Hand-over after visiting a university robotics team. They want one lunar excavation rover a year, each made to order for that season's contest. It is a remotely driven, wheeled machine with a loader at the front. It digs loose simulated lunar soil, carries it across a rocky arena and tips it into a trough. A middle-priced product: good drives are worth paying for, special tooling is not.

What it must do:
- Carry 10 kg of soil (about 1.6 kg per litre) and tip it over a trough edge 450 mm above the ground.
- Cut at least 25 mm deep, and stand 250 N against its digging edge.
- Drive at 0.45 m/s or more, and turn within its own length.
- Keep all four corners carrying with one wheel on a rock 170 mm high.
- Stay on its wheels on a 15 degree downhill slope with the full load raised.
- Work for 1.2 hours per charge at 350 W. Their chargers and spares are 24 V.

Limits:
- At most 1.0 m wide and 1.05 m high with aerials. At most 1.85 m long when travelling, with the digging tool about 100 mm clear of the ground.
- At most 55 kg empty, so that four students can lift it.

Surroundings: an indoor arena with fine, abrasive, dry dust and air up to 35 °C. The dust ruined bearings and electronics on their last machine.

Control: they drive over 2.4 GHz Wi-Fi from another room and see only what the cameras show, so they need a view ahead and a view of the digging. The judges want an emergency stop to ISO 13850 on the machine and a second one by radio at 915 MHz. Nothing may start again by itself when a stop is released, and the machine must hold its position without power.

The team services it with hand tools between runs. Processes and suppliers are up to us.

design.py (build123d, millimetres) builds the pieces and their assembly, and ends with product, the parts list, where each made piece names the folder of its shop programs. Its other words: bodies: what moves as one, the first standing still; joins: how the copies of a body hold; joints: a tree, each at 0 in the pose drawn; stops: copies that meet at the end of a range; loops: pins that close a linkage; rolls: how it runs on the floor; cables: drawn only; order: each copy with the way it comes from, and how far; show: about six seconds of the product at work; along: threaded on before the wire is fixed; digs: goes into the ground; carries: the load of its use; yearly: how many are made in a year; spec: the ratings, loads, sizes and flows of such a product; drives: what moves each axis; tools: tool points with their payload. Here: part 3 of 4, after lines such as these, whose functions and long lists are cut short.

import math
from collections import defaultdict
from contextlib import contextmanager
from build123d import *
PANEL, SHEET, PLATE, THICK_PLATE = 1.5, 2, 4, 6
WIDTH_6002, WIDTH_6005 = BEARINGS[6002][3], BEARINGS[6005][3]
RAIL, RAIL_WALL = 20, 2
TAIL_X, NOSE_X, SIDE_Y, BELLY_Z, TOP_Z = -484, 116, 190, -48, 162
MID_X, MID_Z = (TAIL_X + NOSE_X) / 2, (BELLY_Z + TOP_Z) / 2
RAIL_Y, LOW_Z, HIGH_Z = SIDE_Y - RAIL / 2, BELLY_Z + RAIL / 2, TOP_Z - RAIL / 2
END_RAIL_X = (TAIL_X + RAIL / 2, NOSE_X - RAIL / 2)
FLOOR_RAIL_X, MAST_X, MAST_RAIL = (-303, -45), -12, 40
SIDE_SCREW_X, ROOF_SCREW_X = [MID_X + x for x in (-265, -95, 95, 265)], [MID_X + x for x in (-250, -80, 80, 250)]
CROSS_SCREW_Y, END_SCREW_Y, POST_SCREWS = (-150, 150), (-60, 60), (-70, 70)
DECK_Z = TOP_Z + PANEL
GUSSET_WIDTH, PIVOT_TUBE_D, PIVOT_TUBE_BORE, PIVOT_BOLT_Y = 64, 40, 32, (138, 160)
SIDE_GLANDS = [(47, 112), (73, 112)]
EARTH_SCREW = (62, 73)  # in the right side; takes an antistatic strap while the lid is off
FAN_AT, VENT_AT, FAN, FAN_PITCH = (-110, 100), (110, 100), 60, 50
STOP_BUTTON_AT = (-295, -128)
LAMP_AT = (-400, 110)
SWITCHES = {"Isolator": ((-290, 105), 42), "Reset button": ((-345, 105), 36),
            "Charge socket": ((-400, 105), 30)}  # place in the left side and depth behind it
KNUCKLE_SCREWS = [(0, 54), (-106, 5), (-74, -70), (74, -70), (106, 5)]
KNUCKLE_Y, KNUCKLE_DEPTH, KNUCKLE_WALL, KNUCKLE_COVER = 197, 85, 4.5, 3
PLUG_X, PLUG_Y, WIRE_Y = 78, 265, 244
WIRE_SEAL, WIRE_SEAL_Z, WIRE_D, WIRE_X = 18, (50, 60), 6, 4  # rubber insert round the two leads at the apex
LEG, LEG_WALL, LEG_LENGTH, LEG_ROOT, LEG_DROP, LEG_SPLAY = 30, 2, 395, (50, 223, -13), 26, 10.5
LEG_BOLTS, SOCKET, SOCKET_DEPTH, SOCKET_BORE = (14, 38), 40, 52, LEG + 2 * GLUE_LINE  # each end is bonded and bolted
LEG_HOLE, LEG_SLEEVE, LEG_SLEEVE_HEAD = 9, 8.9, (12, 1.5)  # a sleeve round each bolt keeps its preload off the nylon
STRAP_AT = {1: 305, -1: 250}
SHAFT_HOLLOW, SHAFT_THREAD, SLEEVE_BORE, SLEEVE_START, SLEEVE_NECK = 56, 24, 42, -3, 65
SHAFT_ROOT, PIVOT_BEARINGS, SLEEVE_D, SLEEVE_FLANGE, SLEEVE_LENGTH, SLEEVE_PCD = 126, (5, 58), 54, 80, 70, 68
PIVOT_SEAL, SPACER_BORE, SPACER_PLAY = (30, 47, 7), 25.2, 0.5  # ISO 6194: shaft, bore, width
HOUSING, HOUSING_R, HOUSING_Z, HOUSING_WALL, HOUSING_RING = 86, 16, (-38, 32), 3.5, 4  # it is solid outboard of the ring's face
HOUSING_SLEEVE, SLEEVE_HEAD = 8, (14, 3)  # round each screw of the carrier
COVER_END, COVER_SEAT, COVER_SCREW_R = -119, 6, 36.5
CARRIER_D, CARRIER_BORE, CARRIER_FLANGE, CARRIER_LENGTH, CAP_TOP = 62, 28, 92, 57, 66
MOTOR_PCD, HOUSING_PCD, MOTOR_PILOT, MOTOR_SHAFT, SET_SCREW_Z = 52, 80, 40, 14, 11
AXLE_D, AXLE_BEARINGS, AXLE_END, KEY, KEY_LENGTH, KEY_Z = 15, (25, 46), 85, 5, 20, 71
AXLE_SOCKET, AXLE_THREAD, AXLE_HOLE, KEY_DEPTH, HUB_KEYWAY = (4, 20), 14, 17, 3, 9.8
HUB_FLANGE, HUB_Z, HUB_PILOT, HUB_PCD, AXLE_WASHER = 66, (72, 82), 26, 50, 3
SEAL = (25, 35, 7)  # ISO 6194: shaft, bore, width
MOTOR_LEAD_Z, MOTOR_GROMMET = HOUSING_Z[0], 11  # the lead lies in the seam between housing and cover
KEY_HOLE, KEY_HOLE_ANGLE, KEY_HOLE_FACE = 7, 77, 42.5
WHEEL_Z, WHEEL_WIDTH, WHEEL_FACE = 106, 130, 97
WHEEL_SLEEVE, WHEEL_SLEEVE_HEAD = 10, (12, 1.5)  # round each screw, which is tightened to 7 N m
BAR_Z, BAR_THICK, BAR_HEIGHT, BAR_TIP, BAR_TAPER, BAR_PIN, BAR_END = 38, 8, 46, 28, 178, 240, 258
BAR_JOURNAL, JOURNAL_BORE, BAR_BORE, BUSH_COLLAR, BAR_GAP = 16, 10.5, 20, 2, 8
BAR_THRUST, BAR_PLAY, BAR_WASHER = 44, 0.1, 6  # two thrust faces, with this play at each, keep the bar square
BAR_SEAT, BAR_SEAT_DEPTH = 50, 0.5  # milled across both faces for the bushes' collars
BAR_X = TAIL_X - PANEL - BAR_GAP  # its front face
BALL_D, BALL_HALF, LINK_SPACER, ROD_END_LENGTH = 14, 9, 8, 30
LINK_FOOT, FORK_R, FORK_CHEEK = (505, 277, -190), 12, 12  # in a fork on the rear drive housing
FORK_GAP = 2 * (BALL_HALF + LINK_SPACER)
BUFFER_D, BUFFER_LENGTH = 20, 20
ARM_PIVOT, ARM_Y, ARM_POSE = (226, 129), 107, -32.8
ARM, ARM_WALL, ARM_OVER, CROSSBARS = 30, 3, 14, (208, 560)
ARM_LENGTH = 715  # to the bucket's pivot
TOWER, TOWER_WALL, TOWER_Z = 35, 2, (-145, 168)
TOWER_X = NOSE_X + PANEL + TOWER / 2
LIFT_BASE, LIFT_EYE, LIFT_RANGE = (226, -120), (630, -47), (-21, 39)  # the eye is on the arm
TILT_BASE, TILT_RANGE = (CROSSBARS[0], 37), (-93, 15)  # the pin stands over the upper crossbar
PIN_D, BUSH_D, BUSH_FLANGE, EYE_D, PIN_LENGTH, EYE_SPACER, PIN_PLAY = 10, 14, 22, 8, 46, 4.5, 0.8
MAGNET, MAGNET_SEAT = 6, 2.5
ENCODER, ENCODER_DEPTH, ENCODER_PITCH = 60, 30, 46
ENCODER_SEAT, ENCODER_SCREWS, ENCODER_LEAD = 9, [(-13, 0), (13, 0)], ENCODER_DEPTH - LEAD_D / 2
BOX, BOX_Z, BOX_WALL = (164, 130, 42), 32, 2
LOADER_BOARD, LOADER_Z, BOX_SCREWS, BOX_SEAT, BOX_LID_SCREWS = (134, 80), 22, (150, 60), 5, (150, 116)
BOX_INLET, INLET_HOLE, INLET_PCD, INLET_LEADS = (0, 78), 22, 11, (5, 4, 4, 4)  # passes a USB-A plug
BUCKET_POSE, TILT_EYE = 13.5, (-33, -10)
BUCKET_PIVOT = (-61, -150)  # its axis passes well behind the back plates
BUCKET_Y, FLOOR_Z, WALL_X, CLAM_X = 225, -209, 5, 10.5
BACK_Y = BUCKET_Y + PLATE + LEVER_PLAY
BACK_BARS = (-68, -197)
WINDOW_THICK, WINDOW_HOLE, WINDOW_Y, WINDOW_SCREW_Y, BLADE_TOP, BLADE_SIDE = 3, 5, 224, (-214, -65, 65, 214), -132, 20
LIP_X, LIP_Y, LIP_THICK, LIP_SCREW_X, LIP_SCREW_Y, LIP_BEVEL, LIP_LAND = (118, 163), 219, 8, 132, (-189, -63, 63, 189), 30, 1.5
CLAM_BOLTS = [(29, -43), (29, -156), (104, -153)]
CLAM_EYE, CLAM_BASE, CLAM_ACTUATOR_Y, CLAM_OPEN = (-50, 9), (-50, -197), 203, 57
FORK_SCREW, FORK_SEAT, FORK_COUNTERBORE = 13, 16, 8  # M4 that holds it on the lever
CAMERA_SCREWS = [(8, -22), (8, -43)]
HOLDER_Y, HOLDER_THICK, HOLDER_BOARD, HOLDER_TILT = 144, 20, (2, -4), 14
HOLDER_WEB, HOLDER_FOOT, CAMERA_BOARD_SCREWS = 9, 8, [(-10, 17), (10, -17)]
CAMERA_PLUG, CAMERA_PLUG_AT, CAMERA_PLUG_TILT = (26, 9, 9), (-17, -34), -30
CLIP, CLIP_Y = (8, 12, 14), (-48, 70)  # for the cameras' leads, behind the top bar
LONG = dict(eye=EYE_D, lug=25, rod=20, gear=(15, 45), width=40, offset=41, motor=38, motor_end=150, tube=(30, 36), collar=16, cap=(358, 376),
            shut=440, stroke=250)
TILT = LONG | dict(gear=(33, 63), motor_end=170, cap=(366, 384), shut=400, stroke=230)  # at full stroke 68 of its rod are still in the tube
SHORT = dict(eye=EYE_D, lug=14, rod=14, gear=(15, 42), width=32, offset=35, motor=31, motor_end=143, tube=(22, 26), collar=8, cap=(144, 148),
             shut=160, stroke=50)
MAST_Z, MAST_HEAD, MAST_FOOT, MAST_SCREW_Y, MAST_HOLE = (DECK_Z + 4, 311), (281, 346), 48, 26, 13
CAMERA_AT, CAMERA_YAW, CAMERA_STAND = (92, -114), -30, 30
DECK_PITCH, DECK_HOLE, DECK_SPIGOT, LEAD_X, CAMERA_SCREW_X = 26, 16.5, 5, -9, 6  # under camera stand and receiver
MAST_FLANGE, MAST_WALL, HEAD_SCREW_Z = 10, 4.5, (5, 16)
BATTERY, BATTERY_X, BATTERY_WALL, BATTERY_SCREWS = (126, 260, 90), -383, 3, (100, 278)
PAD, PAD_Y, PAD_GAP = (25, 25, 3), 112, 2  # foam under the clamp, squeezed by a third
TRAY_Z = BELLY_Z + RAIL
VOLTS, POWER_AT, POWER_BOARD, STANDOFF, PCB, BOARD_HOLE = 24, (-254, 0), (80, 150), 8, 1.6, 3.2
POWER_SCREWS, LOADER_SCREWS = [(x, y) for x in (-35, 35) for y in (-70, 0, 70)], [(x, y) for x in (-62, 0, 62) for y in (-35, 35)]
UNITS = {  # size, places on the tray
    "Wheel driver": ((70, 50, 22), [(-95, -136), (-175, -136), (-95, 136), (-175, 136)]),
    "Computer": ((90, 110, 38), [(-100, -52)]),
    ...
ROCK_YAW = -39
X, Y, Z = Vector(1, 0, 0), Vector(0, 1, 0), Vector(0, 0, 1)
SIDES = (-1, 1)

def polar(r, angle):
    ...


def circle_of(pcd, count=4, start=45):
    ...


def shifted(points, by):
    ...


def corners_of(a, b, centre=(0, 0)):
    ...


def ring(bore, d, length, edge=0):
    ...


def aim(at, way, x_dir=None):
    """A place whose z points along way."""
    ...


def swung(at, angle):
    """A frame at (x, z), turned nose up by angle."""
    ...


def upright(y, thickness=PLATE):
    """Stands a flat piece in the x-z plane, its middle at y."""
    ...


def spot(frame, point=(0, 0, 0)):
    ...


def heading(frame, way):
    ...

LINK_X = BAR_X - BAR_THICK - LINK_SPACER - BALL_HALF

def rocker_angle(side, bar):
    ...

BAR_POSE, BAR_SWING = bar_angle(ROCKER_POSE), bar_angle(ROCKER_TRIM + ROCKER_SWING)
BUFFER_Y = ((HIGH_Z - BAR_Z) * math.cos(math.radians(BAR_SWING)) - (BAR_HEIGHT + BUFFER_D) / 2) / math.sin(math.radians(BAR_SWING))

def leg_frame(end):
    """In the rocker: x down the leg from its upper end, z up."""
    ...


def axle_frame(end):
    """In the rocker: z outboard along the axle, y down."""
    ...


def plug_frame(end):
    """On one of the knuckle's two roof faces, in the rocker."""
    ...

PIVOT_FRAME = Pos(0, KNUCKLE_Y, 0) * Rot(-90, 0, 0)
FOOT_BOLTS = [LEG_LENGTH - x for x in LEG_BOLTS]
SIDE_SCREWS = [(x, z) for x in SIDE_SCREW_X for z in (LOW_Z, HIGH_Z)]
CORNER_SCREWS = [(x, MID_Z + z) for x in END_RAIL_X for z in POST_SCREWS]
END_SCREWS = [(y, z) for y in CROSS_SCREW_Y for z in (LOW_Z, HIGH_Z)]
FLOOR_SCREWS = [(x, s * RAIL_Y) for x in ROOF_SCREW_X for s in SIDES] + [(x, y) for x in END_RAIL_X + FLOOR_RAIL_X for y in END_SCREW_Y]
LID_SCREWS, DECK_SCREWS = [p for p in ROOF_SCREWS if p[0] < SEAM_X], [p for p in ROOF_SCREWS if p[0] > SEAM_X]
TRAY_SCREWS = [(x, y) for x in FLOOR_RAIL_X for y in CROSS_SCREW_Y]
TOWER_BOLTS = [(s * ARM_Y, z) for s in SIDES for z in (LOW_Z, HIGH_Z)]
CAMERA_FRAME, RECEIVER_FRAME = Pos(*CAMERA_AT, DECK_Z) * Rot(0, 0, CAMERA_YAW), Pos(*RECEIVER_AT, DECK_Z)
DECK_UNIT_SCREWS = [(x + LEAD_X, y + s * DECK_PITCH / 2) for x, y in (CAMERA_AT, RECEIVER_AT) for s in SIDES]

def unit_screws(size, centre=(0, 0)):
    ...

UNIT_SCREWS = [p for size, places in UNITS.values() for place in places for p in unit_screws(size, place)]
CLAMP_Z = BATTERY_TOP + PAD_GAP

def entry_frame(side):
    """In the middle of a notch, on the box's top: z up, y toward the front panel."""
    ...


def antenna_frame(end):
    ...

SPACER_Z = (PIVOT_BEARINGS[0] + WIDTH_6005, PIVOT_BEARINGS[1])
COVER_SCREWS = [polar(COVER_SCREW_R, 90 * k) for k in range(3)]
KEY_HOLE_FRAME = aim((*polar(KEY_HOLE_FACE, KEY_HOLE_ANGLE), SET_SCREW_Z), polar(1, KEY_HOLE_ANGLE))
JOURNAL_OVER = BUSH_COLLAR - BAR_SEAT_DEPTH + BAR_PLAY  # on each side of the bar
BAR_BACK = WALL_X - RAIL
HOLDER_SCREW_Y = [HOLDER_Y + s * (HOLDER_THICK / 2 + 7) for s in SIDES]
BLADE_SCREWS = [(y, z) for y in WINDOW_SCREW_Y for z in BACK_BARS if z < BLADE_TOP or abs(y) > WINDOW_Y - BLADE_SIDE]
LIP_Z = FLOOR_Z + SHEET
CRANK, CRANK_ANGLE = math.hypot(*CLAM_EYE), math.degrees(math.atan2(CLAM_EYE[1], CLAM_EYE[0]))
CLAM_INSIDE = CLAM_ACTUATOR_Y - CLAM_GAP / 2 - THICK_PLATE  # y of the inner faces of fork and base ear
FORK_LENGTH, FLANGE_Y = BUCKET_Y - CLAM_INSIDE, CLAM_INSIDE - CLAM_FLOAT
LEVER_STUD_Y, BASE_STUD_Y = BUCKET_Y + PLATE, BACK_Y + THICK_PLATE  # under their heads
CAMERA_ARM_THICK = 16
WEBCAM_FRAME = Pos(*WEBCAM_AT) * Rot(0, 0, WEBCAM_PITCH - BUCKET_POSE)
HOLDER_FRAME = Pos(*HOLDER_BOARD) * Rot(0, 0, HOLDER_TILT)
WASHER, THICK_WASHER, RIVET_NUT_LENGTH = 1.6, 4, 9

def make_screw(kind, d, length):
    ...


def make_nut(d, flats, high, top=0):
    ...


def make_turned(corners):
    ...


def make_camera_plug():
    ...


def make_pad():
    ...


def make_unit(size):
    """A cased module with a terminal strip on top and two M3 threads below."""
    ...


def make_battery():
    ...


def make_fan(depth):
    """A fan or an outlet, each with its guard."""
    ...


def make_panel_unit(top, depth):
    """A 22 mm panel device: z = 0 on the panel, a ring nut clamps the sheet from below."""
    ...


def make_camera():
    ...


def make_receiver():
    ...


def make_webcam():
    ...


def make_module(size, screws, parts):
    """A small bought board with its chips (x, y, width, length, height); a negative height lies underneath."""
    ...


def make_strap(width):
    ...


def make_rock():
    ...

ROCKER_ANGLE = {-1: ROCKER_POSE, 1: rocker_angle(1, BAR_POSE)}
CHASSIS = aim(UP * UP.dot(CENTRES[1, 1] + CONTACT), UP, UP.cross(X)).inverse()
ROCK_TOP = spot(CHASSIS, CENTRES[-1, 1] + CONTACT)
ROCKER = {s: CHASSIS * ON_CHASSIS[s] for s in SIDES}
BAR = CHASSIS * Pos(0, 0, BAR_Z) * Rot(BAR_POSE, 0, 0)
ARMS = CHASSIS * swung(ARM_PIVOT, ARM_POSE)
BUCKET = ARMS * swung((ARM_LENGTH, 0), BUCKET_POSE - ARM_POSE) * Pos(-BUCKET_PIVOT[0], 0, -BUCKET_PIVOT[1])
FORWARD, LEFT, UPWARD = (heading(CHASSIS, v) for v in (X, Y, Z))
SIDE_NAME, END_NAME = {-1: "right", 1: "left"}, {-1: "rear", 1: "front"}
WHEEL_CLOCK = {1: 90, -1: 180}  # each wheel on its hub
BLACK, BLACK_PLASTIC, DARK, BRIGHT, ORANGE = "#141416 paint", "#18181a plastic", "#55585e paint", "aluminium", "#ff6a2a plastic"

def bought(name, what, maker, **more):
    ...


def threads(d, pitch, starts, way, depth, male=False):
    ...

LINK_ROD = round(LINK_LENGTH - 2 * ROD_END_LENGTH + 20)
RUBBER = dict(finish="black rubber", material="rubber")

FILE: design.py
bought("Felt ring", "self-adhesive felt ring 22 x 28 x 3", lambda: ring(BUSH_FLANGE, 2 * ARM_OVER, (TOWER - ARM) / 2),
       finish="black fabric", material="fabric", grams=0.2)  # drawn as the arm squeezes it
bought("Pin cap", "self-adhesive rubber cap 20 x 4 with a 12 x 2.5 recess",
       lambda: make_turned([(0, 2.5), (6, 2.5), (6, 0), (10, 0), (10, 4), (0, 4)]), grams=1, **RUBBER)
bought("Bar seal", "rubber band 44 x 48 x 8", lambda: ring(BAR_THRUST, BAR_THRUST + 4, BAR_GAP), grams=3, **RUBBER)
bought("Camera plug", "keyed inline connector, 4 poles, socket with plug", make_camera_plug, finish="#e6b822 plastic", grams=4)
bought("Motor plug", "keyed circular connector M16, 3 poles of 10 A and 9 for signals and brake, socket with plug",
       lambda: make_turned([(0, -13), (8, -13), (8, 0), (10.5, 0), (10.5, 3), (9, 3), (9, 18), (7.5, 18), (7.5, 36), (4.5, 44), (0, 44)]),
       finish="#d9d6b0 plastic", grams=25, threads=threads(16, 1.5, [(0, 0, 0)], -Z, 13, True))
bought("Cable strap", "hook-and-loop cable strap, 38 mm", lambda: make_strap(38), finish="black fabric", material="fabric", grams=4,
       flexible=True)
bought("Cable tie", "cable tie 3.6 x 200", lambda: make_strap(3.6), finish="#d8d8d0 plastic", material="PA6", grams=1, flexible=True)
bought("Battery", "lithium-ion battery 24 V 20 Ah 480 Wh with 40 A protection circuit, cell monitor, thermistor, "
       "fused 5 A charge port and shrouded plugs", make_battery, finish="#23407a plastic", grams=3200)
bought("Battery pad", "self-adhesive EPDM foam pad 25 x 25 x 3", make_pad, finish="black rubber", material="foam", grams=0.3)
for name, what, grams, finish in (("Wheel driver", "brushless motor driver 24 V 10 A, CAN, current sensing, brake output and enable input", 80, BLACK),
                                  ("Computer", "single-board computer 12 V 15 W in a finned case, with CAN", 330, DARK),
                                  ("Router", "Wi-Fi router 12 V 6 W", 190, "white plastic"),
                                  ("Converter", "DC-DC converter 24 V to 12 V 5 A", 120, BRIGHT),
                                  ("Inertial sensor", "inertial sensor module 5 V, USB", 20, "red plastic"),
                                  ("Main fuse", "fuse holder with 40 A fuse", 60, BLACK_PLASTIC),
                                  ("Logic fuse", "fuse holder with 5 A fuse", 20, BLACK_PLASTIC),
                                  ("Lid plug", "keyed latching connector, 4 poles of 5 A, socket with plug", 15, BLACK_PLASTIC),
                                  ("Contactor", "contactor 50 A with 24 V 5 W coil, suppressor, closing auxiliary contact and mirror contact", 230, BLACK_PLASTIC)):
    bought(name, what, lambda name=name: make_unit(UNITS[name][0]), finish=finish, grams=grams,
           threads=threads(3, 0.5, unit_screws(UNITS[name][0]), Z, 5.5))
bought("Fan", "filter fan 60 mm 12 V 1.5 W with finger guard", lambda: make_fan(25), finish=BLACK_PLASTIC, grams=60,
       threads=threads(4, 0.7, corners_of(FAN_PITCH, FAN_PITCH), Z, 10))
bought("Outlet filter", "outlet filter 60 mm", lambda: make_fan(10), finish=BLACK_PLASTIC, grams=15,
       threads=threads(4, 0.7, corners_of(FAN_PITCH, FAN_PITCH), Z, 10))
bought("Stop button", "latching emergency stop switch 22 mm, 24 V 6 A, normally closed",
       lambda: make_panel_unit([(15, 0), (15, 10), (10, 12), (10, 21), (21, 21), (21, 28), (16, 33), (0, 35)], 45),
       finish="#d8261c plastic", grams=55, threads=threads(22, 1.5, [(0, 0, 0)], -Z, 14, True))
bought("Status lamp", "LED indicator lamp 22 mm, 24 V 0.5 W", lambda: make_panel_unit([(15, 0), (15, 6), (12, 14), (0, 17)], 36),
       finish="#f0a020 plastic", grams=20, threads=threads(22, 1.5, [(0, 0, 0)], -Z, 14, True))
bought("Isolator", "rotary battery switch 24 V 50 A for a 22 mm hole",
       lambda: make_panel_unit([(17, 0), (17, 4), (12, 5), (12, 14, 2), (0, 14)], SWITCHES["Isolator"][1]), finish=BLACK_PLASTIC, grams=70,
       threads=threads(22, 1.5, [(0, 0, 0)], -Z, 14, True))
bought("Reset button", "push button switch 22 mm, 24 V 6 A, normally open",
       lambda: make_panel_unit([(15, 0), (15, 8, 1), (11, 8), (11, 7), (0, 7)], SWITCHES["Reset button"][1]), finish="#2457b0 plastic", grams=30,
       threads=threads(22, 1.5, [(0, 0, 0)], -Z, 14, True))
bought("Charge socket", "keyed charge socket, 2 poles of 10 A, with dust cap, for a 22 mm hole",
       lambda: make_panel_unit([(15, 0), (15, 3), (12, 3), (12, 12, 2), (0, 12)], SWITCHES["Charge socket"][1]), finish=BLACK_PLASTIC, grams=25,
       threads=threads(22, 1.5, [(0, 0, 0)], -Z, 14, True))
bought("Ring nut", "ring nut M22 x 1.5 for panel devices", lambda: make_nut(22, 27, 6), finish=BLACK_PLASTIC, grams=3,
       threads=threads(22, 1.5, [(0, 0, 0)], Z, 6))
STUD, STUD_MOUNT = [(0, -9), (3, -9), (3, 0), (6, 0)], threads(6, 1, [(0, 0, 0)], -Z, 9, True)
bought("Antenna", "2.4 GHz antenna with M6 stud mount and a lead with a 4 mm MMCX plug",
       lambda: make_turned([*STUD, (6, 22), (5.5, 24), (5.5, 120, 2), (0, 120)]), finish="white plastic", grams=20, threads=STUD_MOUNT)
bought("Whip antenna", "915 MHz whip antenna with M6 stud mount and a lead with a 4 mm MMCX plug",
       lambda: make_turned([*STUD, (4, 28), (2, 34), (1.5, 158), (0, 158)]), finish=BLACK_PLASTIC, grams=15, threads=STUD_MOUNT)
CAMERA = "USB camera 5 V 1 W with a USB-C socket underneath"
bought("Front camera", CAMERA, make_camera, finish="#a9a9a6 plastic", grams=55,
       threads=threads(4, 0.7, [polar(CAMERA_SCREW_X, -CAMERA_YAW)], Z, 8))
bought("Camera lens", CAMERA, lambda: make_turned([(0, 0), (9.5, 0), (9.5, 7), (6, 7), (5, 5), (0, 5)]), finish=BLACK_PLASTIC, grams=6)
bought("Stop receiver", "remote stop radio receiver 24 V 1 W with relay", make_receiver, finish=BLACK_PLASTIC, grams=90,
       threads=threads(3, 0.5, [(LEAD_X, s * DECK_PITCH / 2, 0) for s in SIDES], Z, 8))
bought("Bucket camera", "USB webcam 5 V 1 W", make_webcam, finish=BLACK_PLASTIC, grams=30)
bought("Camera board", "USB camera board 5 V 1 W",
       lambda: make_module((32, 46), CAMERA_BOARD_SCREWS, [(0, 0, 14, 14, 9), (6, 15, 10, 8, 2), (-6, -17, 12, 7, 5)]),
       finish="#2c7a5a plastic", grams=14)
bought("Lift encoder", "magnetic angle encoder board AS5600, 5 V",
       lambda: make_module((34, 24), ENCODER_SCREWS, [(0, 6, 12, 6, 6), (0, 0, 5, 4, -1.75)]), finish=BLACK_PLASTIC, grams=4)
bought("Encoder magnet", f"MAGNET {MAGNET}x{MAGNET}", lambda: ring(0, MAGNET, MAGNET))  # magnetised across its diameter
bought("Rock", "limestone rock", make_rock, finish="#d9d3c8 paint", material="stone", prop=True)


# ======== Assembly, in its order ========
# Machine screws that have no lock nut have a nylon patch on the thread

places, bodies, joins, joints, loops, drives, open_steps = defaultdict(list), defaultdict(list), [], [], [], [], [[]]
SCREW_NAMES = {"ISO4762": "Cap screw", "ISO7380": "Button screw", "ISO4017": "Hex bolt"}
CAP, BUTTON, HEX, TAPPING = "ISO4762", "ISO7380", "ISO4017", "TAPPING"


def put(name, body, where, way=None, travel=60, join=None, to=(), along=False, **step):
    """One step of the order: copies of a piece come from way (their own +z if none); along adds them to the step before."""
    names = []
    for place in where if isinstance(where, list) else [where]:
        places[name].append(place)
        names.append(f"{name}-{len(places[name])}")
    bodies[body] += names
    if along:
        open_steps[-1][-1]["put"] += names
    else:
        open_steps[-1].append({"put": list(names), **(step or {"from": heading(place, Z) if way is None else way, "travel": travel})})
    joins.extend([copy, other, join] for copy in names for other in ([to] if isinstance(to, str) else to))
    return names if isinstance(where, list) else names[0]


def screws(kind, d, length, body, where, travel=0):
    name, what = (f"Tapping screw {length}", f"TAPPING {d}x{length}") if kind == TAPPING else (f"{SCREW_NAMES[kind]} M{d}x{length}",
            f"{kind} M{d}x{length}")
    finish = "blackened steel" if kind == BUTTON and d <= 4 else "zinc steel"
    return put(bought(name, what, lambda: make_screw(kind, d, length), finish=finish), body, where, travel=travel or length + 4)


def facing(frame, points, way):
    return [frame * aim(p, way) for p in points]


@contextmanager
def group(name, **step):
    """What is put meanwhile is built aside, and then goes in as one."""
    open_steps.append([])
    yield
    steps = open_steps.pop()
    open_steps[-1] += [{"group": name, "steps": steps}, {"put": ["@" + name], **step}]


def comes(way, travel):
    return {"from": way, "travel": travel}


def hinge(name, on, moves, at, axis, **more):
    joints.append({"name": name, "type": "hinge", "on": on, "moves": moves, "at": at, "axis": axis, **more})


def bearing(number, place, inner_body, outer_body, way, travel):
    return put(f"Inner ring {number}", inner_body, place, way, travel), put(f"Outer ring {number}", outer_body, place, along=True)


# ---- Frame, TIG welded
C, BASE = CHASSIS, "chassis"


def rail_place(at, run, up):
    return C * aim(at, up, run)


low_rails = [put("Long rail", BASE, rail_place((MID_X, s * RAIL_Y, LOW_Z), -s * X, -Z), UPWARD) for s in SIDES]
end_rail = put("End rail", BASE, rail_place((END_RAIL_X[0], 0, LOW_Z), -Y, -Z), UPWARD, join="weld", to=low_rails)
put("Front rail", BASE, rail_place((END_RAIL_X[1], 0, LOW_Z), Y, -Z), UPWARD, join="weld", to=low_rails)
floor_rails = put("Floor rail", BASE, [rail_place((x, 0, LOW_Z), Y, Z) for x in FLOOR_RAIL_X], UPWARD, join="weld", to=low_rails)
uprights = {s: put("Corner post", BASE, [rail_place((x, s * RAIL_Y, MID_Z), Z, -s * X) for x in END_RAIL_X], UPWARD, join="weld",
                   to=rail) for s, rail in zip(SIDES, low_rails)}
gussets = [put("Pivot gusset", BASE, C * upright(s * (SIDE_Y - PLATE / 2)), UPWARD, join="weld", to=rail) for s,
           rail in zip(SIDES, low_rails)]
put("Pivot tube", BASE, rail_place((0, 0, 0), Y, Z), LEFT, 2 * SIDE_Y + 20, join="weld", to=gussets)
tail_post = put("Tail post", BASE, rail_place((END_RAIL_X[0], 0, MID_Z), Z, X), UPWARD, join="weld", to=end_rail)
high_rails = [put("Long rail", BASE, rail_place((MID_X, s * RAIL_Y, HIGH_Z), s * X, Z), UPWARD, join="weld",
                  to=[*uprights[s], gusset]) for s, gusset in zip(SIDES, gussets)]
put("Buffer rail", BASE, rail_place((END_RAIL_X[0], 0, HIGH_Z), Y, Z), UPWARD, join="weld", to=[*high_rails, tail_post])
put("Front rail", BASE, rail_place((END_RAIL_X[1], 0, HIGH_Z), -Y, Z), UPWARD, join="weld", to=high_rails)
mast_rail = put("Mast rail", BASE, rail_place((MAST_X, 0, HIGH_Z), Y, Z), UPWARD, join="weld", to=high_rails)


def rivet_nuts(rail, xs, face):
    name, _, number = rail.rpartition("-")
    put("Rivet nut", BASE, facing(places[name][int(number) - 1], [X * x + face * RAIL / 2 for x in xs], face), travel=15, join="crimp",
        to=rail)


for rail in low_rails + high_rails:
    rivet_nuts(rail, [x - MID_X for x in SIDE_SCREW_X], Y)
    rivet_nuts(rail, [x - MID_X for x in ROOF_SCREW_X], Z)
for post in uprights[-1] + uprights[1]:
    rivet_nuts(post, POST_SCREWS, Y)
for rail in floor_rails:
    rivet_nuts(rail, CROSS_SCREW_Y, Z)
    rivet_nuts(rail, END_SCREW_Y, -Z)
rivet_nuts(end_rail, CROSS_SCREW_Y, Y)
rivet_nuts(end_rail, END_SCREW_Y, Z)
rivet_nuts(mast_rail, [*CROSS_SCREW_Y, -MAST_SCREW_Y, MAST_SCREW_Y], Z)

# ---- Pivot shafts
for s in SIDES:
    put("Pivot shaft", BASE, C * Rot(0, 0, 90 - 90 * s) * PIVOT_FRAME, travel=90)
    screws(CAP, 6, 50, BASE, facing(C, [(-PIVOT_TUBE_D / 2, s * y, 0) for y in PIVOT_BOLT_Y], -X))
    put("Lock nut M6", BASE, facing(C, [(PIVOT_TUBE_D / 2, s * y, 0) for y in PIVOT_BOLT_Y], X), travel=15)

# ---- Floor and electronics tray
floor = put("Floor panel", BASE, C * Pos(0, 0, BELLY_Z - PANEL), -UPWARD)
screws(BUTTON, 4, 10, BASE, facing(C, [(x, y, BELLY_Z - PANEL) for x, y in FLOOR_SCREWS], -Z))

with group("tray", **comes(UPWARD, 220)):
    tray = put("Tray", BASE, C * Pos(0, 0, TRAY_Z))
    posts = shifted(POWER_SCREWS, POWER_AT)
    put("Standoff", BASE, facing(C, [(x, y, TRAY_Z) for x, y in posts], Z), -UPWARD, 15, join="press", to=tray)
    put("Power board", BASE, C * Pos(*POWER_AT, TRAY_Z + STANDOFF))
    screws(BUTTON, 3, 6, BASE, facing(C, [(x, y, TRAY_Z + STANDOFF + PCB) for x, y in posts], Z))
    for name, (size, spots) in UNITS.items():
        put(name, BASE, [C * Pos(x, y, TRAY_Z + SHEET) for x, y in spots])
    screws(BUTTON, 3, 6, BASE, facing(C, [(x, y, TRAY_Z) for x, y in UNIT_SCREWS], -Z))
screws(BUTTON, 4, 10, BASE, facing(C, [(x, y, TRAY_Z + SHEET) for x, y in TRAY_SCREWS], Z))

# ---- End panels
FRONT, REAR = C * aim((NOSE_X, 0, 0), X, Y), C * aim((TAIL_X - PANEL, 0, 0), X, Y)
BOX_FRAME = FRONT * Pos(0, BOX_Z, PANEL)
with group("front panel", **comes(FORWARD, 80)):
    panel = put("Front panel", BASE, FRONT)
    posts = shifted(LOADER_SCREWS, (0, LOADER_Z))
    put("Standoff", BASE, facing(FRONT, posts, Z), -FORWARD, 15, join="press", to=panel)
    put("Clinch nut", BASE, facing(FRONT, corners_of(*BOX_SCREWS, (0, BOX_Z)), -Z), travel=15, join="press", to=panel)
    put("Panel grommet", BASE, FRONT * aim(BOX_INLET, -Z, Y), travel=15, join="snap", to=panel)
    put("Loader board", BASE, FRONT * Pos(0, LOADER_Z, STANDOFF))
    screws(BUTTON, 3, 6, BASE, facing(FRONT, [(*p, STANDOFF + PCB) for p in posts], Z))
    box = put("Loader box", BASE, BOX_FRAME)
    put("Insert M4", BASE, facing(BOX_FRAME, [(*p, BOX[2]) for p in corners_of(*BOX_LID_SCREWS)], Z), travel=10, join="press", to=box)
    screws(CAP, 4, 10, BASE, facing(BOX_FRAME, [(*p, BOX_SEAT) for p in corners_of(*BOX_SCREWS)], Z), travel=BOX[2] + 10)
screws(BUTTON, 4, 10, BASE, facing(FRONT, [(*p, PANEL) for p in END_SCREWS], Z))
with group("rear panel", **comes(-FORWARD, 80)):
    put("Rear panel", BASE, REAR)
    for name, centre in (("Fan", FAN_AT), ("Outlet filter", VENT_AT)):
        put(name, BASE, REAR * Pos(*centre, PANEL))
        screws(BUTTON, 4, 10, BASE, facing(REAR, corners_of(FAN_PITCH, FAN_PITCH, centre), -Z))
screws(BUTTON, 4, 10, BASE, facing(REAR, END_SCREWS, -Z))
buffers = put("Buffer", BASE, facing(REAR, [(s * BUFFER_Y, HIGH_Z) for s in SIDES], -Z))
put("Washer M8", BASE, facing(REAR, [(s * BUFFER_Y, HIGH_Z, -BUFFER_LENGTH) for s in SIDES], -Z), travel=15)
screws(CAP, 8, 35, BASE, facing(REAR, [(s * BUFFER_Y, HIGH_Z, -BUFFER_LENGTH - WASHER) for s in SIDES], -Z))

# ---- Loader towers
cheeks = {}
for s in SIDES:
    with group(f"{SIDE_NAME[s]} tower", **comes(FORWARD, 80)):
        tower = put("Tower", BASE, rail_place((TOWER_X, s * ARM_Y, 0), Z, X))
        for t in SIDES:
            stand = upright(s * ARM_Y + t * (TOWER + PLATE) / 2)
            cheeks[s, t] = put("Pivot cheek", BASE, C * swung(ARM_PIVOT, 0) * stand, LEFT * t, join="weld", to=tower)
            put("Lift cheek", BASE, C * swung(LIFT_BASE, 0) * stand, LEFT * t, join="weld", to=tower)
        for t in SIDES:
            for name, join in (("Pivot bush", "press"), ("Felt ring", "glue")):
                put(name, BASE, C * swung(ARM_PIVOT, 0) * aim((0, s * ARM_Y + t * TOWER / 2, 0), Y * -t), join=join, to=cheeks[s, t],
                    path=[LEFT * -t * 10, FORWARD * 60])
put("Crush sleeve", BASE, facing(FRONT, [(*p, PANEL + TOWER_WALL) for p in TOWER_BOLTS], Z), travel=40)
put("Washer M8", BASE, facing(FRONT, [(*p, PANEL + TOWER) for p in TOWER_BOLTS], Z), travel=15)
screws(CAP, 8, 50, BASE, facing(FRONT, [(*p, PANEL + TOWER + WASHER) for p in TOWER_BOLTS], Z))

# ---- Battery
BATTERY_FRAME = C * Pos(BATTERY_X, 0, BELLY_Z)
clamp_screws = [(0, s * BATTERY_SCREWS[1] / 2) for s in SIDES]
with group("battery box", **comes(UPWARD, 230)):
    box = put("Battery box", BASE, BATTERY_FRAME)
    put("Insert M4", BASE, facing(BATTERY_FRAME, corners_of(*BATTERY_SCREWS), -Z), travel=10, join="press", to=box)
    put("Insert M4", BASE, facing(BATTERY_FRAME, [(*p, CLAMP_Z) for p in clamp_screws], Z), travel=10, join="press", to=box)
screws(BUTTON, 4, 8, BASE, facing(BATTERY_FRAME, [(*p, -PANEL) for p in corners_of(*BATTERY_SCREWS)], -Z))
put("Battery", BASE, BATTERY_FRAME * Pos(0, 0, BATTERY_WALL), travel=230)
with group("battery clamp", **comes(UPWARD, 130)):
    clamp = put("Battery clamp", BASE, BATTERY_FRAME * Pos(0, 0, CLAMP_Z))
    put("Battery pad", BASE, [BATTERY_FRAME * Pos(0, s * PAD_Y, CLAMP_Z) for s in SIDES], -UPWARD, 15, join="glue", to=clamp)
screws(BUTTON, 4, 8, BASE, facing(BATTERY_FRAME, [(*p, CLAMP_Z + SHEET) for p in clamp_screws], Z))

# ---- Side panels
for s in SIDES:
    with group(f"{SIDE_NAME[s]} panel", **comes(LEFT * s, 120)):
        panel = put("Side panel" if s < 0 else "Switch panel", BASE, C * upright(s * (SIDE_Y + PANEL / 2), PANEL))
        if s < 0:
            put("Clinch nut", BASE, C * aim((EARTH_SCREW[0], -SIDE_Y, EARTH_SCREW[1]), Y), travel=15, join="press", to=panel)
            screws(CAP, 4, 10, BASE, C * aim((EARTH_SCREW[0], -SIDE_Y - PANEL, EARTH_SCREW[1]), -Y))
        for name, ((x, z), depth) in SWITCHES.items() if s > 0 else ():
            put(name, BASE, C * aim((x, SIDE_Y + PANEL, z), Y))
            put("Ring nut", BASE, C * aim((x, SIDE_Y, z), -Y))
        put("Gland", BASE, facing(C, [(x, s * (SIDE_Y + PANEL), z) for x, z in SIDE_GLANDS], Y * s), travel=15)
        put("Thin nut M12", BASE, facing(C, [(x, s * SIDE_Y, z) for x, z in SIDE_GLANDS], Y * -s), travel=15)
    screws(BUTTON, 4, 10, BASE, facing(C, [(x, s * (SIDE_Y + PANEL), z) for x, z in SIDE_SCREWS], Y * s))
    screws(CAP, 4, 10, BASE, facing(C, [(x, s * (SIDE_Y + PANEL), z) for x, z in CORNER_SCREWS], Y * s))


# ---- Rockers with their drives
# Legs and pivot sleeves are bonded in a jig that holds the axles parallel to the pivot. The epoxy fills the sockets' play, so the nylon bears
# over their whole length: under a loaded front wheel 6 MPa standing and 11 driving at a leg, and 4 MPa at the sleeve in a skid against a rock
def leg_bolts(body, leg, xs, out):
    seats = facing(leg, [(x, out * SOCKET / 2, 0) for x in xs], Y * out)
    put("Leg sleeve", body, seats, travel=SOCKET + 5)
    put("Lock nut M6", body, [leg * aim((x, -out * SOCKET / 2, 0), Y * -out, X) for x in xs], travel=25)
    screws(CAP, 6, 50, body, [seat * Pos(0, 0, LEG_SLEEVE_HEAD[1]) for seat in seats])


wheels = {}
for s in SIDES:
    R, rocker = ROCKER[s], f"{SIDE_NAME[s]} rocker"
    P, out = R * PIVOT_FRAME, LEFT * s
    hinge(rocker, BASE, rocker, P.position, -LEFT, range=sorted(rocker_angle(s, t * BAR_SWING) - ROCKER_ANGLE[s] for t in SIDES))
    with group(rocker, **comes(out, 110)):
        knuckle = put("Knuckle", rocker, P)
        put("Insert M5", rocker, facing(P, [(*p, SLEEVE_NECK) for p in circle_of(SLEEVE_PCD)], Z), travel=30, join="press", to=knuckle)
        put("Knuckle seal", rocker, R * Pos(0, WIRE_Y, WIRE_SEAL_Z[1]), travel=20, join="press", to=knuckle)
        for e in SIDES:
            put("Motor plug", rocker, R * plug_frame(e), travel=20)
            put("Thin nut M16", rocker, R * plug_frame(e) * aim((0, 0, -KNUCKLE_WALL), -Z, X),
                path=[heading(R * plug_frame(e), -Z) * 10, out * 60])
        for e in SIDES:
            leg, A = R * leg_frame(e), R * axle_frame(e)
            corner = f"{END_NAME[s * e]} {SIDE_NAME[s]}"
            wheel = f"{corner} wheel"
            W = A * Rot(0, 0, KEY_HOLE_ANGLE - 90)
            with group(f"{corner} leg", **comes(heading(leg, X), 80)):
                tube_copy = put("Leg", rocker, leg)
                for end in (leg, leg * Pos(LEG_LENGTH, 0, 0) * Rot(0, 180, 0)):
                    put("Leg plug", rocker, end, heading(end, -X), join="glue", to=tube_copy)
            leg_bolts(rocker, leg, LEG_BOLTS, e)
            put("Cable strap", rocker, leg * Pos(STRAP_AT[s * e], 0, 0), join="tie", to=tube_copy, in_place="wound")
            with group(f"{corner} housing", **comes(heading(leg, X), 80)):
                housing = put(f"Housing {corner}", rocker, A)
                put("Insert M4", rocker, facing(A, [(*p, HOUSING_Z[0]) for p in COVER_SCREWS], -Z), travel=10, join="press", to=housing)
                put("Housing sleeve", rocker, facing(A, [(*p, HOUSING_RING) for p in circle_of(HOUSING_PCD)], -Z), travel=80)
            leg_bolts(rocker, leg, FOOT_BOLTS, e)
            joins += [[tube_copy, socket, "glue"] for socket in (knuckle, housing)]
            with group(f"{corner} drive", **comes(out, 60)):
                put("Bearing carrier", rocker, A)
                with group(f"{corner} axle", **comes(out, 70)):
                    axle = put("Wheel axle", wheel, W)
                    first = bearing(6002, A * Pos(0, 0, AXLE_BEARINGS[0]), wheel, rocker, out, 70)
                    put("Axle spacer", wheel, A * Pos(0, 0, AXLE_BEARINGS[0] + WIDTH_6002))
                    second = bearing(6002, A * Pos(0, 0, AXLE_BEARINGS[1]), wheel, rocker, out, 50)
                joins += [[inner, axle, "press"] for inner, outer in (first, second)]
            screws(CAP, 5, 40, rocker, facing(A, [(*p, HOUSING_RING - SLEEVE_HEAD[1]) for p in circle_of(HOUSING_PCD)], -Z), travel=85)
            motor = put("Gear motor", rocker, A, -out, 70)
            shaft = put("Motor shaft", wheel, W, along=True)
            cap = put("Seal cap", rocker, A * Pos(0, 0, CARRIER_LENGTH))
            put("Shaft seal", rocker, A * Pos(0, 0, CAP_TOP - SEAL[2]), join="press", to=cap)
            screws(CAP, 5, 75, rocker, facing(A, [(*p, CAP_TOP) for p in circle_of(MOTOR_PCD)], Z))
            put("Set screw", wheel, W * aim((0, MOTOR_SHAFT / 2 + 6, SET_SCREW_Z), Y), travel=45)  # takes up the play; the key drives
            put("Blanking plug", rocker, A * KEY_HOLE_FRAME, travel=15, join="press", to=housing)
            put("Key", wheel, W * aim((AXLE_D / 2 - KEY_DEPTH, 0, KEY_Z), X, Z), path=[heading(W, X) * 4, out * 40])
            put("Wheel hub", wheel, W)
            put("Axle washer", wheel, W * Pos(0, 0, AXLE_END + 1))
            screws(CAP, 6, 16, wheel, W * Pos(0, 0, AXLE_END + 1 + AXLE_WASHER))
            put("Motor grommet", rocker, A * aim((0, -HOUSING / 2, MOTOR_LEAD_Z), -Y), -out, 90)
            put("Motor cover", rocker, A * Pos(0, 0, COVER_END), -out, 100)
            screws(CAP, 4, 12, rocker, facing(A, [(*p, HOUSING_Z[0] - COVER_SEAT) for p in COVER_SCREWS], -Z), travel=95)
            hinge(wheel, rocker, wheel, A.position, LEFT)
            drives.append({"joint": wheel, "by": [motor, shaft], "rated": 15, "peak": 24, "speed": 198, "brake": True})
            wheels[s, s * e] = wheel, W * Rot(0, 0, WHEEL_CLOCK[s * e])
        with group(f"{SIDE_NAME[s]} pivot", **comes(out, 100)):
            sleeve = put("Pivot sleeve", rocker, P)
            first = bearing(6005, P * Pos(0, 0, PIVOT_BEARINGS[0]), BASE, rocker, -out, 30)
            put("Pivot seal", rocker, P * aim((0, 0, SLEEVE_START + PIVOT_SEAL[2]), -Z), travel=15, join="press", to=sleeve)
            put("Pivot spacer", BASE, P * Pos(0, 0, SPACER_Z[0]), travel=70)
            second = bearing(6005, P * Pos(0, 0, PIVOT_BEARINGS[1]), BASE, rocker, out, 30)
        joins += [[outer, sleeve, "press"] for inner, outer in (first, second)] + [[sleeve, knuckle, "glue"]]
        put("Pivot retainer", rocker, P * Pos(0, 0, SLEEVE_LENGTH + 0.1))
        screws(CAP, 5, 16, rocker, facing(P, [(*p, SLEEVE_LENGTH + 0.1 + PLATE) for p in circle_of(SLEEVE_PCD)], Z))
    put("Thick washer M10", BASE, P * Pos(0, 0, SLEEVE_LENGTH))
    screws(CAP, 10, 20, BASE, P * Pos(0, 0, SLEEVE_LENGTH + THICK_WASHER))
    put("Knuckle cover", rocker, P * Pos(0, 0, KNUCKLE_DEPTH), travel=15)
    screws(TAPPING, 2.9, 9.5, rocker, facing(P, [(x, -z, KNUCKLE_DEPTH + KNUCKLE_COVER) for x, z in KNUCKLE_SCREWS], Z))

# ---- Differential
journal = put("Bar journal", BASE, C * aim((BAR_X + JOURNAL_OVER, 0, BAR_Z), X), -FORWARD)
put("Bar seal", BASE, C * aim((BAR_X - BAR_SEAT_DEPTH + BAR_PLAY, 0, BAR_Z), X), -FORWARD, join="press", to=journal)  # round the thrust faces
with group("bar", **comes(-FORWARD, 50)):
    bar = put("Differential bar", "bar", BAR * aim((BAR_X - BAR_THICK, 0, 0), X, Y))
    put("Bar bush", "bar", BAR * aim((BAR_X - BAR_SEAT_DEPTH, 0, 0), X), join="press", to=bar)
    put("Bar bush", "bar", BAR * aim((BAR_X - BAR_THICK + BAR_SEAT_DEPTH, 0, 0), -X), join="press", to=bar)
bar_washer = put("Bar washer", BASE, C * aim((BAR_X - BAR_THICK - JOURNAL_OVER, 0, BAR_Z), -X))
screws(CAP, 10, 40, BASE, C * aim((BAR_X - BAR_THICK - JOURNAL_OVER - BAR_WASHER, 0, BAR_Z), -X))
put("Bar seal", BASE, C * aim((BAR_X - BAR_THICK + BAR_SEAT_DEPTH - BAR_PLAY, 0, BAR_Z), -X), join="press", to=bar_washer)
hinge("differential", BASE, "bar", spot(BAR, (BAR_X, 0, 0)), FORWARD, range=[-BAR_SWING - BAR_POSE, BAR_SWING - BAR_POSE])
stops = [{"joint": "differential", "at": s * BAR_SWING - BAR_POSE, "between": [bar, buffer]} for s, buffer in zip(SIDES, buffers)]
for s in SIDES:
    link, rocker = f"{SIDE_NAME[s]} link", f"{SIDE_NAME[s]} rocker"
    top, foot = BAR * aim((LINK_X, s * BAR_PIN, 0), -X), ROCKER[s] * aim((-s * LINK_FOOT[0], *LINK_FOOT[1:]), -Y)
    down = (foot.position - top.position).normalized()
    ends = [(top, down, "bar"), (foot, -down, rocker)]
    with group(link, **comes(-FORWARD, 60)):
        put("Link rod", link, aim((top.position + foot.position - down * LINK_ROD) / 2, -down))
        for ball, way, body in ends:
            put("Thin nut M6", link, aim(ball.position + way * ROD_END_LENGTH, way), -way, 20)
            put("Rod end", link, aim(ball.position, way.cross(heading(ball, Z)).cross(way), way), -way, 20)
            put("Rod end ball", body, ball, along=True)
            put("Link spacer", body, ball * Pos(0, 0, -BALL_HALF - LINK_SPACER), heading(ball, -Z), 30)
        put("Link spacer", rocker, foot * aim((0, 0, FORK_GAP / 2), -Z), heading(foot, Z), 30)
    screws(CAP, 6, 35, "bar", top * Pos(0, 0, BALL_HALF))
    inboard, outboard = (foot * aim(way * (FORK_GAP / 2 + FORK_CHEEK), way) for way in (Z, -Z))
    put("Washer M6", rocker, inboard, travel=15)
    screws(CAP, 6, 70, rocker, inboard * Pos(0, 0, WASHER))
    put("Washer M6", rocker, outboard, travel=15)
    put("Lock nut M6", rocker, outboard * Pos(0, 0, WASHER), travel=15)
    joints.append({"name": link, "type": "ball", "on": "bar", "moves": link, "at": top.position, "axis": down})
    loops.append({"between": [link, rocker], "type": "ball", "at": foot.position})

# ---- Wheels
tyres = {}
for (s, e), (wheel, W) in wheels.items():
    with group(wheel, **comes(LEFT * s, 90)):
        core = put("Wheel core", wheel, W * Pos(0, 0, WHEEL_Z))
        tyres[wheel] = put("Tread left hand" if s * e > 0 else "Tread right hand", wheel, W * Pos(0, 0, WHEEL_Z), travel=150, join="glue",
                           to=core)
        put("Wheel sleeve", wheel, facing(W, [(*p, WHEEL_FACE) for p in circle_of(HUB_PCD, 4, 0)], Z), travel=90, join="glue", to=core)
    screws(BUTTON, 6, 25, wheel, facing(W, [(*p, WHEEL_FACE + WHEEL_SLEEVE_HEAD[1]) for p in circle_of(HUB_PCD, 4, 0)], Z))

# ---- Arms, TIG welded
ARM_UP, ARM_TIES = heading(ARMS, Z), (110, 330, 510, 670)
with group("arms", **comes(heading(ARMS, X), 90)):
    arms = put("Arm", "arms", [ARMS * Pos(0, s * ARM_Y, 0) for s in SIDES])
    crossbars = put("Crossbar", "arms", [ARMS * aim((x, 0, 0), Z, Y) for x in CROSSBARS], join="weld", to=arms)
    for t in SIDES:
        put("Tilt lug", "arms", ARMS * swung(TILT_BASE, 0) * upright(t * (TOWER + PLATE) / 2), ARM_UP, join="weld", to=crossbars[0])
        for s, arm in zip(SIDES, arms):
            put("Lift lug", "arms", ARMS * swung(LIFT_EYE, 0) * upright(s * ARM_Y + t * (ARM + PLATE) / 2), -ARM_UP, join="weld", to=arm)


def pivot_pins(x):
    """Each pin is locked to its arm by a spring pin, and turns in the bushes."""
    pins = [put("Pivot pin", "arms", ARMS * aim((x, s * ARM_Y, 0), Y * -s, Z), LEFT * s, 50) for s in SIDES]
    for s, arm, pin in zip(SIDES, arms, pins):
        put("Spring pin", "arms", ARMS * Pos(x, s * ARM_Y, ARM / 2), travel=ARM + 4, join="press", to=[arm, pin])
    return pins


def pin_caps(body, frame, lugs):
    """They shut the bushes' outer ends; each lug is known by its arm's side and its own."""
    for (s, t), lug in lugs.items():
        put("Pin cap", body, frame * aim((0, s * ARM_Y + t * (TOWER / 2 + PLATE), 0), Y * t), travel=15, join="glue", to=lug)


put("Encoder magnet", "arms", ARMS * aim((0, MAGNET_SEAT - ARM_Y - PIN_LENGTH / 2, 0), -Y), join="glue", to=pivot_pins(0)[0])
pin_caps(BASE, C * swung(ARM_PIVOT, 0), {k: lug for k, lug in cheeks.items() if k != (-1, -1)})  # the encoder shuts that one
put("Cable tie", "arms", [ARMS * aim((x, s * ARM_Y, 0), -Z, X) for s in SIDES for x in ARM_TIES], in_place="tied")
joins += [[f"Cable tie-{k + 1}", arms[k // len(ARM_TIES)], "tie"] for k in range(2 * len(ARM_TIES))]
hinge("lift", BASE, "arms", ARMS.position, -LEFT, range=LIFT_RANGE)
ENCODER_FRAME = C * swung(ARM_PIVOT, 0) * aim((0, -ARM_Y - TOWER / 2 - PLATE, 0), -Y, -X)
put("Encoder housing", BASE, ENCODER_FRAME, travel=40)
put("Lift encoder", BASE, ENCODER_FRAME * Pos(0, 0, ENCODER_SEAT), travel=40)
screws(TAPPING, 2.9, 9.5, BASE, facing(ENCODER_FRAME, [(*p, ENCODER_SEAT + PCB) for p in ENCODER_SCREWS], Z))
put("Encoder cover", BASE, ENCODER_FRAME * Pos(0, 0, ENCODER_DEPTH), travel=20)
screws(CAP, 3, 35, BASE, facing(ENCODER_FRAME, [(*p, ENCODER_DEPTH + PANEL) for p in corners_of(ENCODER_PITCH, ENCODER_PITCH)], Z))

# ---- Bucket back, TIG welded in two stages. First each bar gets its own ears, which are then drilled and reamed in line while nothing stands
# beside them. Then a jig holds both bars by these bores while the outer ears and the back plates go on; their holes are cut in line from outside
B, AHEAD, B_UP = BUCKET, heading(BUCKET, X), heading(BUCKET, Z)
WALL = B * aim((WALL_X, 0, 0), X, Y)
CAMERA_ARM_FRAME = B * upright(-ARM / 2 - PLATE - CAMERA_ARM_THICK / 2, CAMERA_ARM_THICK)
HOLDER = B * upright(HOLDER_Y, HOLDER_THICK)
TOP_BAR, BACK_BAR = (B * aim((WALL_X - RAIL / 2, 0, z), Z, Y) for z in BACK_BARS)
with group("bucket", **comes(heading(ARMS, X), 80)):
    with group("top bar", **comes(B_UP, 60)):
        top_bar = put("Top bar", "bucket", TOP_BAR)
        put("Tilt ear", "bucket", [B * upright(s * (ARM + PLATE) / 2) for s in SIDES], -AHEAD, join="weld", to=top_bar)
    with group("bottom bar", **comes(-B_UP, 60)):
        back_bar = put("Back bar", "bucket", BACK_BAR)
        ears = {(s, t): put("Bucket ear", "bucket", B * swung(BUCKET_PIVOT, 0) * upright(s * ARM_Y + t * (TOWER + PLATE) / 2), -AHEAD,
                            join="weld", to=back_bar) for s in SIDES for t in SIDES}
    for s in SIDES:
        put("Hinge ear", "bucket", B * upright(s * (FLANGE_Y - BUSH_COLLAR - PLATE / 2)), -AHEAD, join="weld", to=top_bar)
        put("Base ear", "bucket", B * upright(s * (CLAM_INSIDE + THICK_PLATE / 2), THICK_PLATE), -AHEAD, join="weld", to=back_bar)
        put("Back plate", "bucket", B * upright(s * (BACK_Y + THICK_PLATE / 2), THICK_PLATE), LEFT * s, join="weld", to=[top_bar, back_bar])
    for (s, t), lug in ears.items():
        for name, join in (("Pivot bush", "press"), ("Felt ring", "glue")):
            put(name, "bucket", B * swung(BUCKET_PIVOT, 0) * aim((0, s * ARM_Y + t * TOWER / 2, 0), Y * -t), join=join, to=lug,
                path=[LEFT * -t * 10, AHEAD * -60])
pivot_pins(ARM_LENGTH)
pin_caps("bucket", B * swung(BUCKET_PIVOT, 0), ears)
window = put("Window", "bucket", WALL)
put("Blade", "bucket", WALL * Pos(0, 0, WINDOW_THICK))
screws(BUTTON, 4, 12, "bucket", facing(WALL,
                                       [(y, z, WINDOW_THICK + (SHEET if (y,
                                              z) in BLADE_SCREWS else 0)) for y in WINDOW_SCREW_Y for z in BACK_BARS], Z))
put("Clam seal", "bucket", WALL * Pos(0, 0, WINDOW_THICK), join="glue", to=window)
hinge("tilt", "arms", "bucket", spot(ARMS, (ARM_LENGTH, 0, 0)), -LEFT, range=TILT_RANGE)

# ---- Clam
with group("clam", **comes(AHEAD, 120)):
    shell = put("Clam shell", "clam", B)
    put("Lip", "clam", B * Pos(0, 0, LIP_Z), AHEAD)
    screws(BUTTON, 5, 10, "clam", facing(B, [(LIP_SCREW_X, y, FLOOR_Z) for y in LIP_SCREW_Y], -Z))
    for s in SIDES:
        with group(f"{SIDE_NAME[s]} clam side", **comes(LEFT * s, 40)):
            lever = put("Clam lever", "clam", B * upright(s * (BUCKET_Y + PLATE / 2)))
            put("Clam brace", "clam", B * upright(s * (BUCKET_Y + PLATE / 2)), AHEAD, join="weld", to=lever)
            fork = B * swung((0, 0), CRANK_ANGLE) * aim((0, s * BUCKET_Y, 0), Y * -s, X)
            put("Clam fork", "clam", fork)
            screws(CAP, 4, 20, "clam", fork * Pos(FORK_SCREW, 0, FORK_SEAT), travel=45)
            put("Clam sleeve", "bucket", B * aim((0, s * FLANGE_Y, 0), Y * -s), travel=50)
        put("Washer M6", "clam", facing(B, [(x, s * (BUCKET_Y + PLATE), z) for x, z in CLAM_BOLTS], Y * s))
        screws(HEX, 6, 16, "clam", facing(B, [(x, s * (BUCKET_Y + PLATE + WASHER), z) for x, z in CLAM_BOLTS], Y * s))
        put("Lock nut M6", "clam", facing(B, [(x, s * (BUCKET_Y - SHEET), z) for x, z in CLAM_BOLTS], Y * -s))
for s in SIDES:
    put("Washer M6", "bucket", B * aim((0, s * (BACK_Y + THICK_PLATE), 0), Y * s))
    screws(HEX, 6, 65, "bucket", B * aim((0, s * (BACK_Y + THICK_PLATE + WASHER), 0), Y * s))
    put("Lock nut M6", "bucket", B * aim((0, s * (FLANGE_Y - BUSH_COLLAR - PLATE), 0), Y * -s), travel=30)
hinge("clam", "bucket", "clam", B.position, -LEFT, range=[0, CLAM_OPEN])
stops.append({"joint": "clam", "at": 0, "between": [lever, back_bar]})


# ---- Actuators
# Swivels and strokes follow their loops, so they are given no range. From eye to eye the lift runs from 440 to 690 and the tilt from 401 to 629
# (of 400 to 630), so their end switches trip within a degree or two of the range's ends. The clam opens onto its switch at 160, but is shut at
# 206 of 210: with 4 in hand it always squeezes the seal and lands on its heels, and the screws lock it there
def actuator(name, kind, size, on, base, works, eye, **step):
    """Puts one between its two eyes, with its joints; gives its frame and its two copies."""
    run = eye - base
    frame = aim(base, run.cross(LEFT), run)
    case = put(f"{kind} actuator case", f"{name} case", frame, **step)
    put(f"{kind} actuator cap", f"{name} case", frame, along=True)
    ram = put(f"{kind} actuator rod", f"{name} rod", frame * Pos(run.length, 0, 0), along=True)
    hinge(f"{name} swivel", on, f"{name} case", base, -LEFT)
    joints.append({"name": f"{name} stroke", "type": "slide", "on": f"{name} case", "moves": f"{name} rod", "at": base,
                   "axis": run.normalized()})
    loops.append({"between": [f"{name} rod", works], "at": eye, "axis": LEFT})
    return frame, [case, ram]


def clevis(pin, body, at, gap, out, way):
    """Two spacers, a headed pin from the side out, and its clip."""
    put("Eye spacer", body, [aim(at + LEFT * t * (gap / 2 - 0.25), LEFT * -t) for t in SIDES], way, 40)
    head = aim(at + out * (gap / 2 + PLATE), -out, -way)
    copy = put(pin, body, head, out, 55)
    put("Clip 6", body, head * Pos(0, 0, gap + 2 * PLATE + PIN_PLAY + 0.05), way, 20, join="snap", to=copy)


actuators = {}
for s in SIDES:
    name = f"{SIDE_NAME[s]} lift"
    base, eye = spot(C, (LIFT_BASE[0], s * ARM_Y, LIFT_BASE[1])), spot(ARMS, (LIFT_EYE[0], s * ARM_Y, LIFT_EYE[1]))
    actuators[name] = actuator(name, "Long", LONG, BASE, base, "arms", eye, way=-UPWARD, travel=100)
    clevis("Base pin", BASE, base, TOWER, LEFT * s, -UPWARD)
    clevis("Rod pin", "arms", eye, ARM, LEFT * s, -ARM_UP)
base, eye = spot(ARMS, (TILT_BASE[0], 0, TILT_BASE[1])), spot(B, (TILT_EYE[0], 0, TILT_EYE[1]))
actuators["tilt"] = actuator("tilt", "Tilt", TILT, "arms", base, "bucket", eye, way=ARM_UP, travel=100)
clevis("Base pin", "arms", base, TOWER, -LEFT, heading(ARMS, (-0.8, 0, 0.6)))
clevis("Rod pin", "bucket", eye, ARM, -LEFT, B_UP)
for s in SIDES:
    name = f"{SIDE_NAME[s]} clam"
    base, eye = (spot(B, (x, s * CLAM_ACTUATOR_Y, z)) for x, z in (CLAM_BASE, CLAM_EYE))
    actuators[name] = actuator(name, "Short", SHORT, "bucket", base, "clam", eye, way=-AHEAD, travel=100)
    for stud, body, (x, z), head_y in (("Base stud", "bucket", CLAM_BASE, BASE_STUD_Y), ("Lever stud", "clam", CLAM_EYE, LEVER_STUD_Y)):
        place = B * aim((x, s * head_y, z), Y * -s, X)
        pin = put(stud, body, place, LEFT * s, 55)
        put("Clip 6", body, place * Pos(0, 0, head_y - FLANGE_Y + 0.05), -AHEAD, 20, join="snap", to=pin)
# At the shortest lever: lift 2 x 750 N x 0.19 m, tilt 750 N x 0.068 m, clam 2 x 500 N x 0.031 m. Shut, the clam has 50 N m, and its seal takes 20
# Lift and clam each have two actuators that their potentiometers keep in step: "by" names the right one, and the rating is that of both
# "brake" is no brake of its own: the lead screws lock themselves
drives += [{"joint": "lift", "by": actuators["right lift"][1], "rated": 280, "peak": 280, "speed": 3.5, "brake": True},
           {"joint": "tilt", "by": actuators["tilt"][1], "rated": 51, "peak": 51, "speed": 6, "brake": True},
           {"joint": "clam", "by": actuators["right clam"][1], "rated": 31, "peak": 31, "speed": 9, "brake": True}]

# ---- Cameras on the bucket
camera_arm = put("Camera arm", "bucket", CAMERA_ARM_FRAME, travel=30)
screws(CAP, 4, 20, "bucket", facing(CAMERA_ARM_FRAME, [(*p, CAMERA_ARM_THICK) for p in CAMERA_SCREWS], Z))
WEBCAM = CAMERA_ARM_FRAME * WEBCAM_FRAME * Pos(0, 0, CAMERA_ARM_THICK / 2)
put("Bucket camera", "bucket", WEBCAM, heading(WEBCAM, X), join="glue", to=camera_arm)
with group("board holder", **comes(B_UP, 60)):
    holder = put("Board holder", "bucket", HOLDER)
    put("Camera board", "bucket", HOLDER * HOLDER_FRAME * Pos(0, 0, HOLDER_WEB))
    screws(TAPPING, 2.9, 9.5, "bucket", facing(HOLDER * HOLDER_FRAME, [(*p, HOLDER_WEB + PCB) for p in CAMERA_BOARD_SCREWS], Z))
screws(BUTTON, 4, 16, "bucket", facing(B, [(WALL_X - RAIL / 2, y, BACK_BARS[0] + RAIL / 2 + HOLDER_FOOT) for y in HOLDER_SCREW_Y], Z))
PLUG_FRAME = HOLDER * Pos(*CAMERA_PLUG_AT, HOLDER_WEB) * Rot(0, 0, CAMERA_PLUG_TILT)
put("Camera plug", "bucket", PLUG_FRAME, travel=30, join="glue", to=holder)
CLIPS = [B * aim((BAR_BACK, y, BACK_BARS[0]), -X, Z) for y in CLIP_Y]
put("Cable clip", "bucket", CLIPS, travel=20, join="glue", to=top_bar)

# ---- The loader's leads are plugged in, then its box is shut
put("Box grommet", BASE, [BOX_FRAME * entry_frame(s) for s in SIDES], FORWARD, 20)
put("Loader lid", BASE, BOX_FRAME * Pos(0, 0, BOX[2]), path=[FORWARD * 12, UPWARD * 260])
screws(BUTTON, 4, 8, BASE, facing(BOX_FRAME, [(*p, BOX[2] + BOX_WALL) for p in corners_of(*BOX_LID_SCREWS)], Z))

# ---- Deck, mast and lid
with group("deck", **comes(UPWARD, 60)):
    put("Deck", BASE, C * Pos(0, 0, TOP_Z))
    with group("front camera", **comes(UPWARD, 30)):
        put("Camera stand", BASE, C * Pos(*CAMERA_AT, DECK_Z))
        put("Front camera", BASE, C * CAMERA_FRAME * Pos(0, 0, CAMERA_STAND))
        put("Camera lens", BASE, C * CAMERA_FRAME * aim((11, 0, CAMERA_STAND + 21), X), along=True)
        screws(CAP, 4, 12, BASE, C * aim((CAMERA_AT[0] + CAMERA_SCREW_X, CAMERA_AT[1], DECK_Z + CAMERA_STAND - 6), -Z))
    screws(TAPPING, 2.9, 9.5, BASE, facing(C, [(*p, TOP_Z) for p in DECK_UNIT_SCREWS[:2]], -Z))
    put("Stop receiver", BASE, C * RECEIVER_FRAME)
    screws(BUTTON, 3, 6, BASE, facing(C, [(*p, TOP_Z) for p in DECK_UNIT_SCREWS[2:]], -Z))
screws(BUTTON, 4, 10, BASE, facing(C, [(*p, DECK_Z) for p in DECK_SCREWS], Z))
foot = put("Mast foot", BASE, C * Pos(MAST_X, 0, DECK_Z))
screws(BUTTON, 4, 20, BASE, facing(C, [(MAST_X, s * MAST_SCREW_Y, DECK_Z + MAST_FLANGE) for s in SIDES], Z))
mast = put("Mast", BASE, rail_place((MAST_X, 0, MAST_Z[0]), Z, X), UPWARD, join="glue", to=foot)
HEAD = C * Pos(MAST_X, 0, MAST_HEAD[0])
head = put("Mast head", BASE, HEAD, join="glue", to=mast)
screws(TAPPING, 2.9, 9.5, BASE, facing(HEAD, [(0, -RAIL / 2 - MAST_WALL, z) for z in HEAD_SCREW_Z], -Y))
for name, seat in (("Antenna", antenna_frame(-1)), ("Antenna", antenna_frame(1)), ("Whip antenna", Pos(0, 0, MAST_HEAD[1] - MAST_HEAD[0]))):
    put("Insert M6", BASE, HEAD * seat, travel=20, join="press", to=head)
    put(name, BASE, HEAD * seat, travel=20)
with group("lid", **comes(UPWARD, 70)):
    put("Lid", BASE, C * Pos(0, 0, TOP_Z))
    for name, at in (("Stop button", STOP_BUTTON_AT), ("Status lamp", LAMP_AT)):
        put(name, BASE, C * Pos(*at, DECK_Z))
        put("Ring nut", BASE, C * aim((*at, TOP_Z), -Z))
screws(BUTTON, 4, 10, BASE, facing(C, [(*p, DECK_Z) for p in LID_SCREWS], Z))
put("Rock", BASE, Pos(ROCK_TOP.X, ROCK_TOP.Y, 0) * Rot(0, 0, ROCK_YAW), -X, 500)
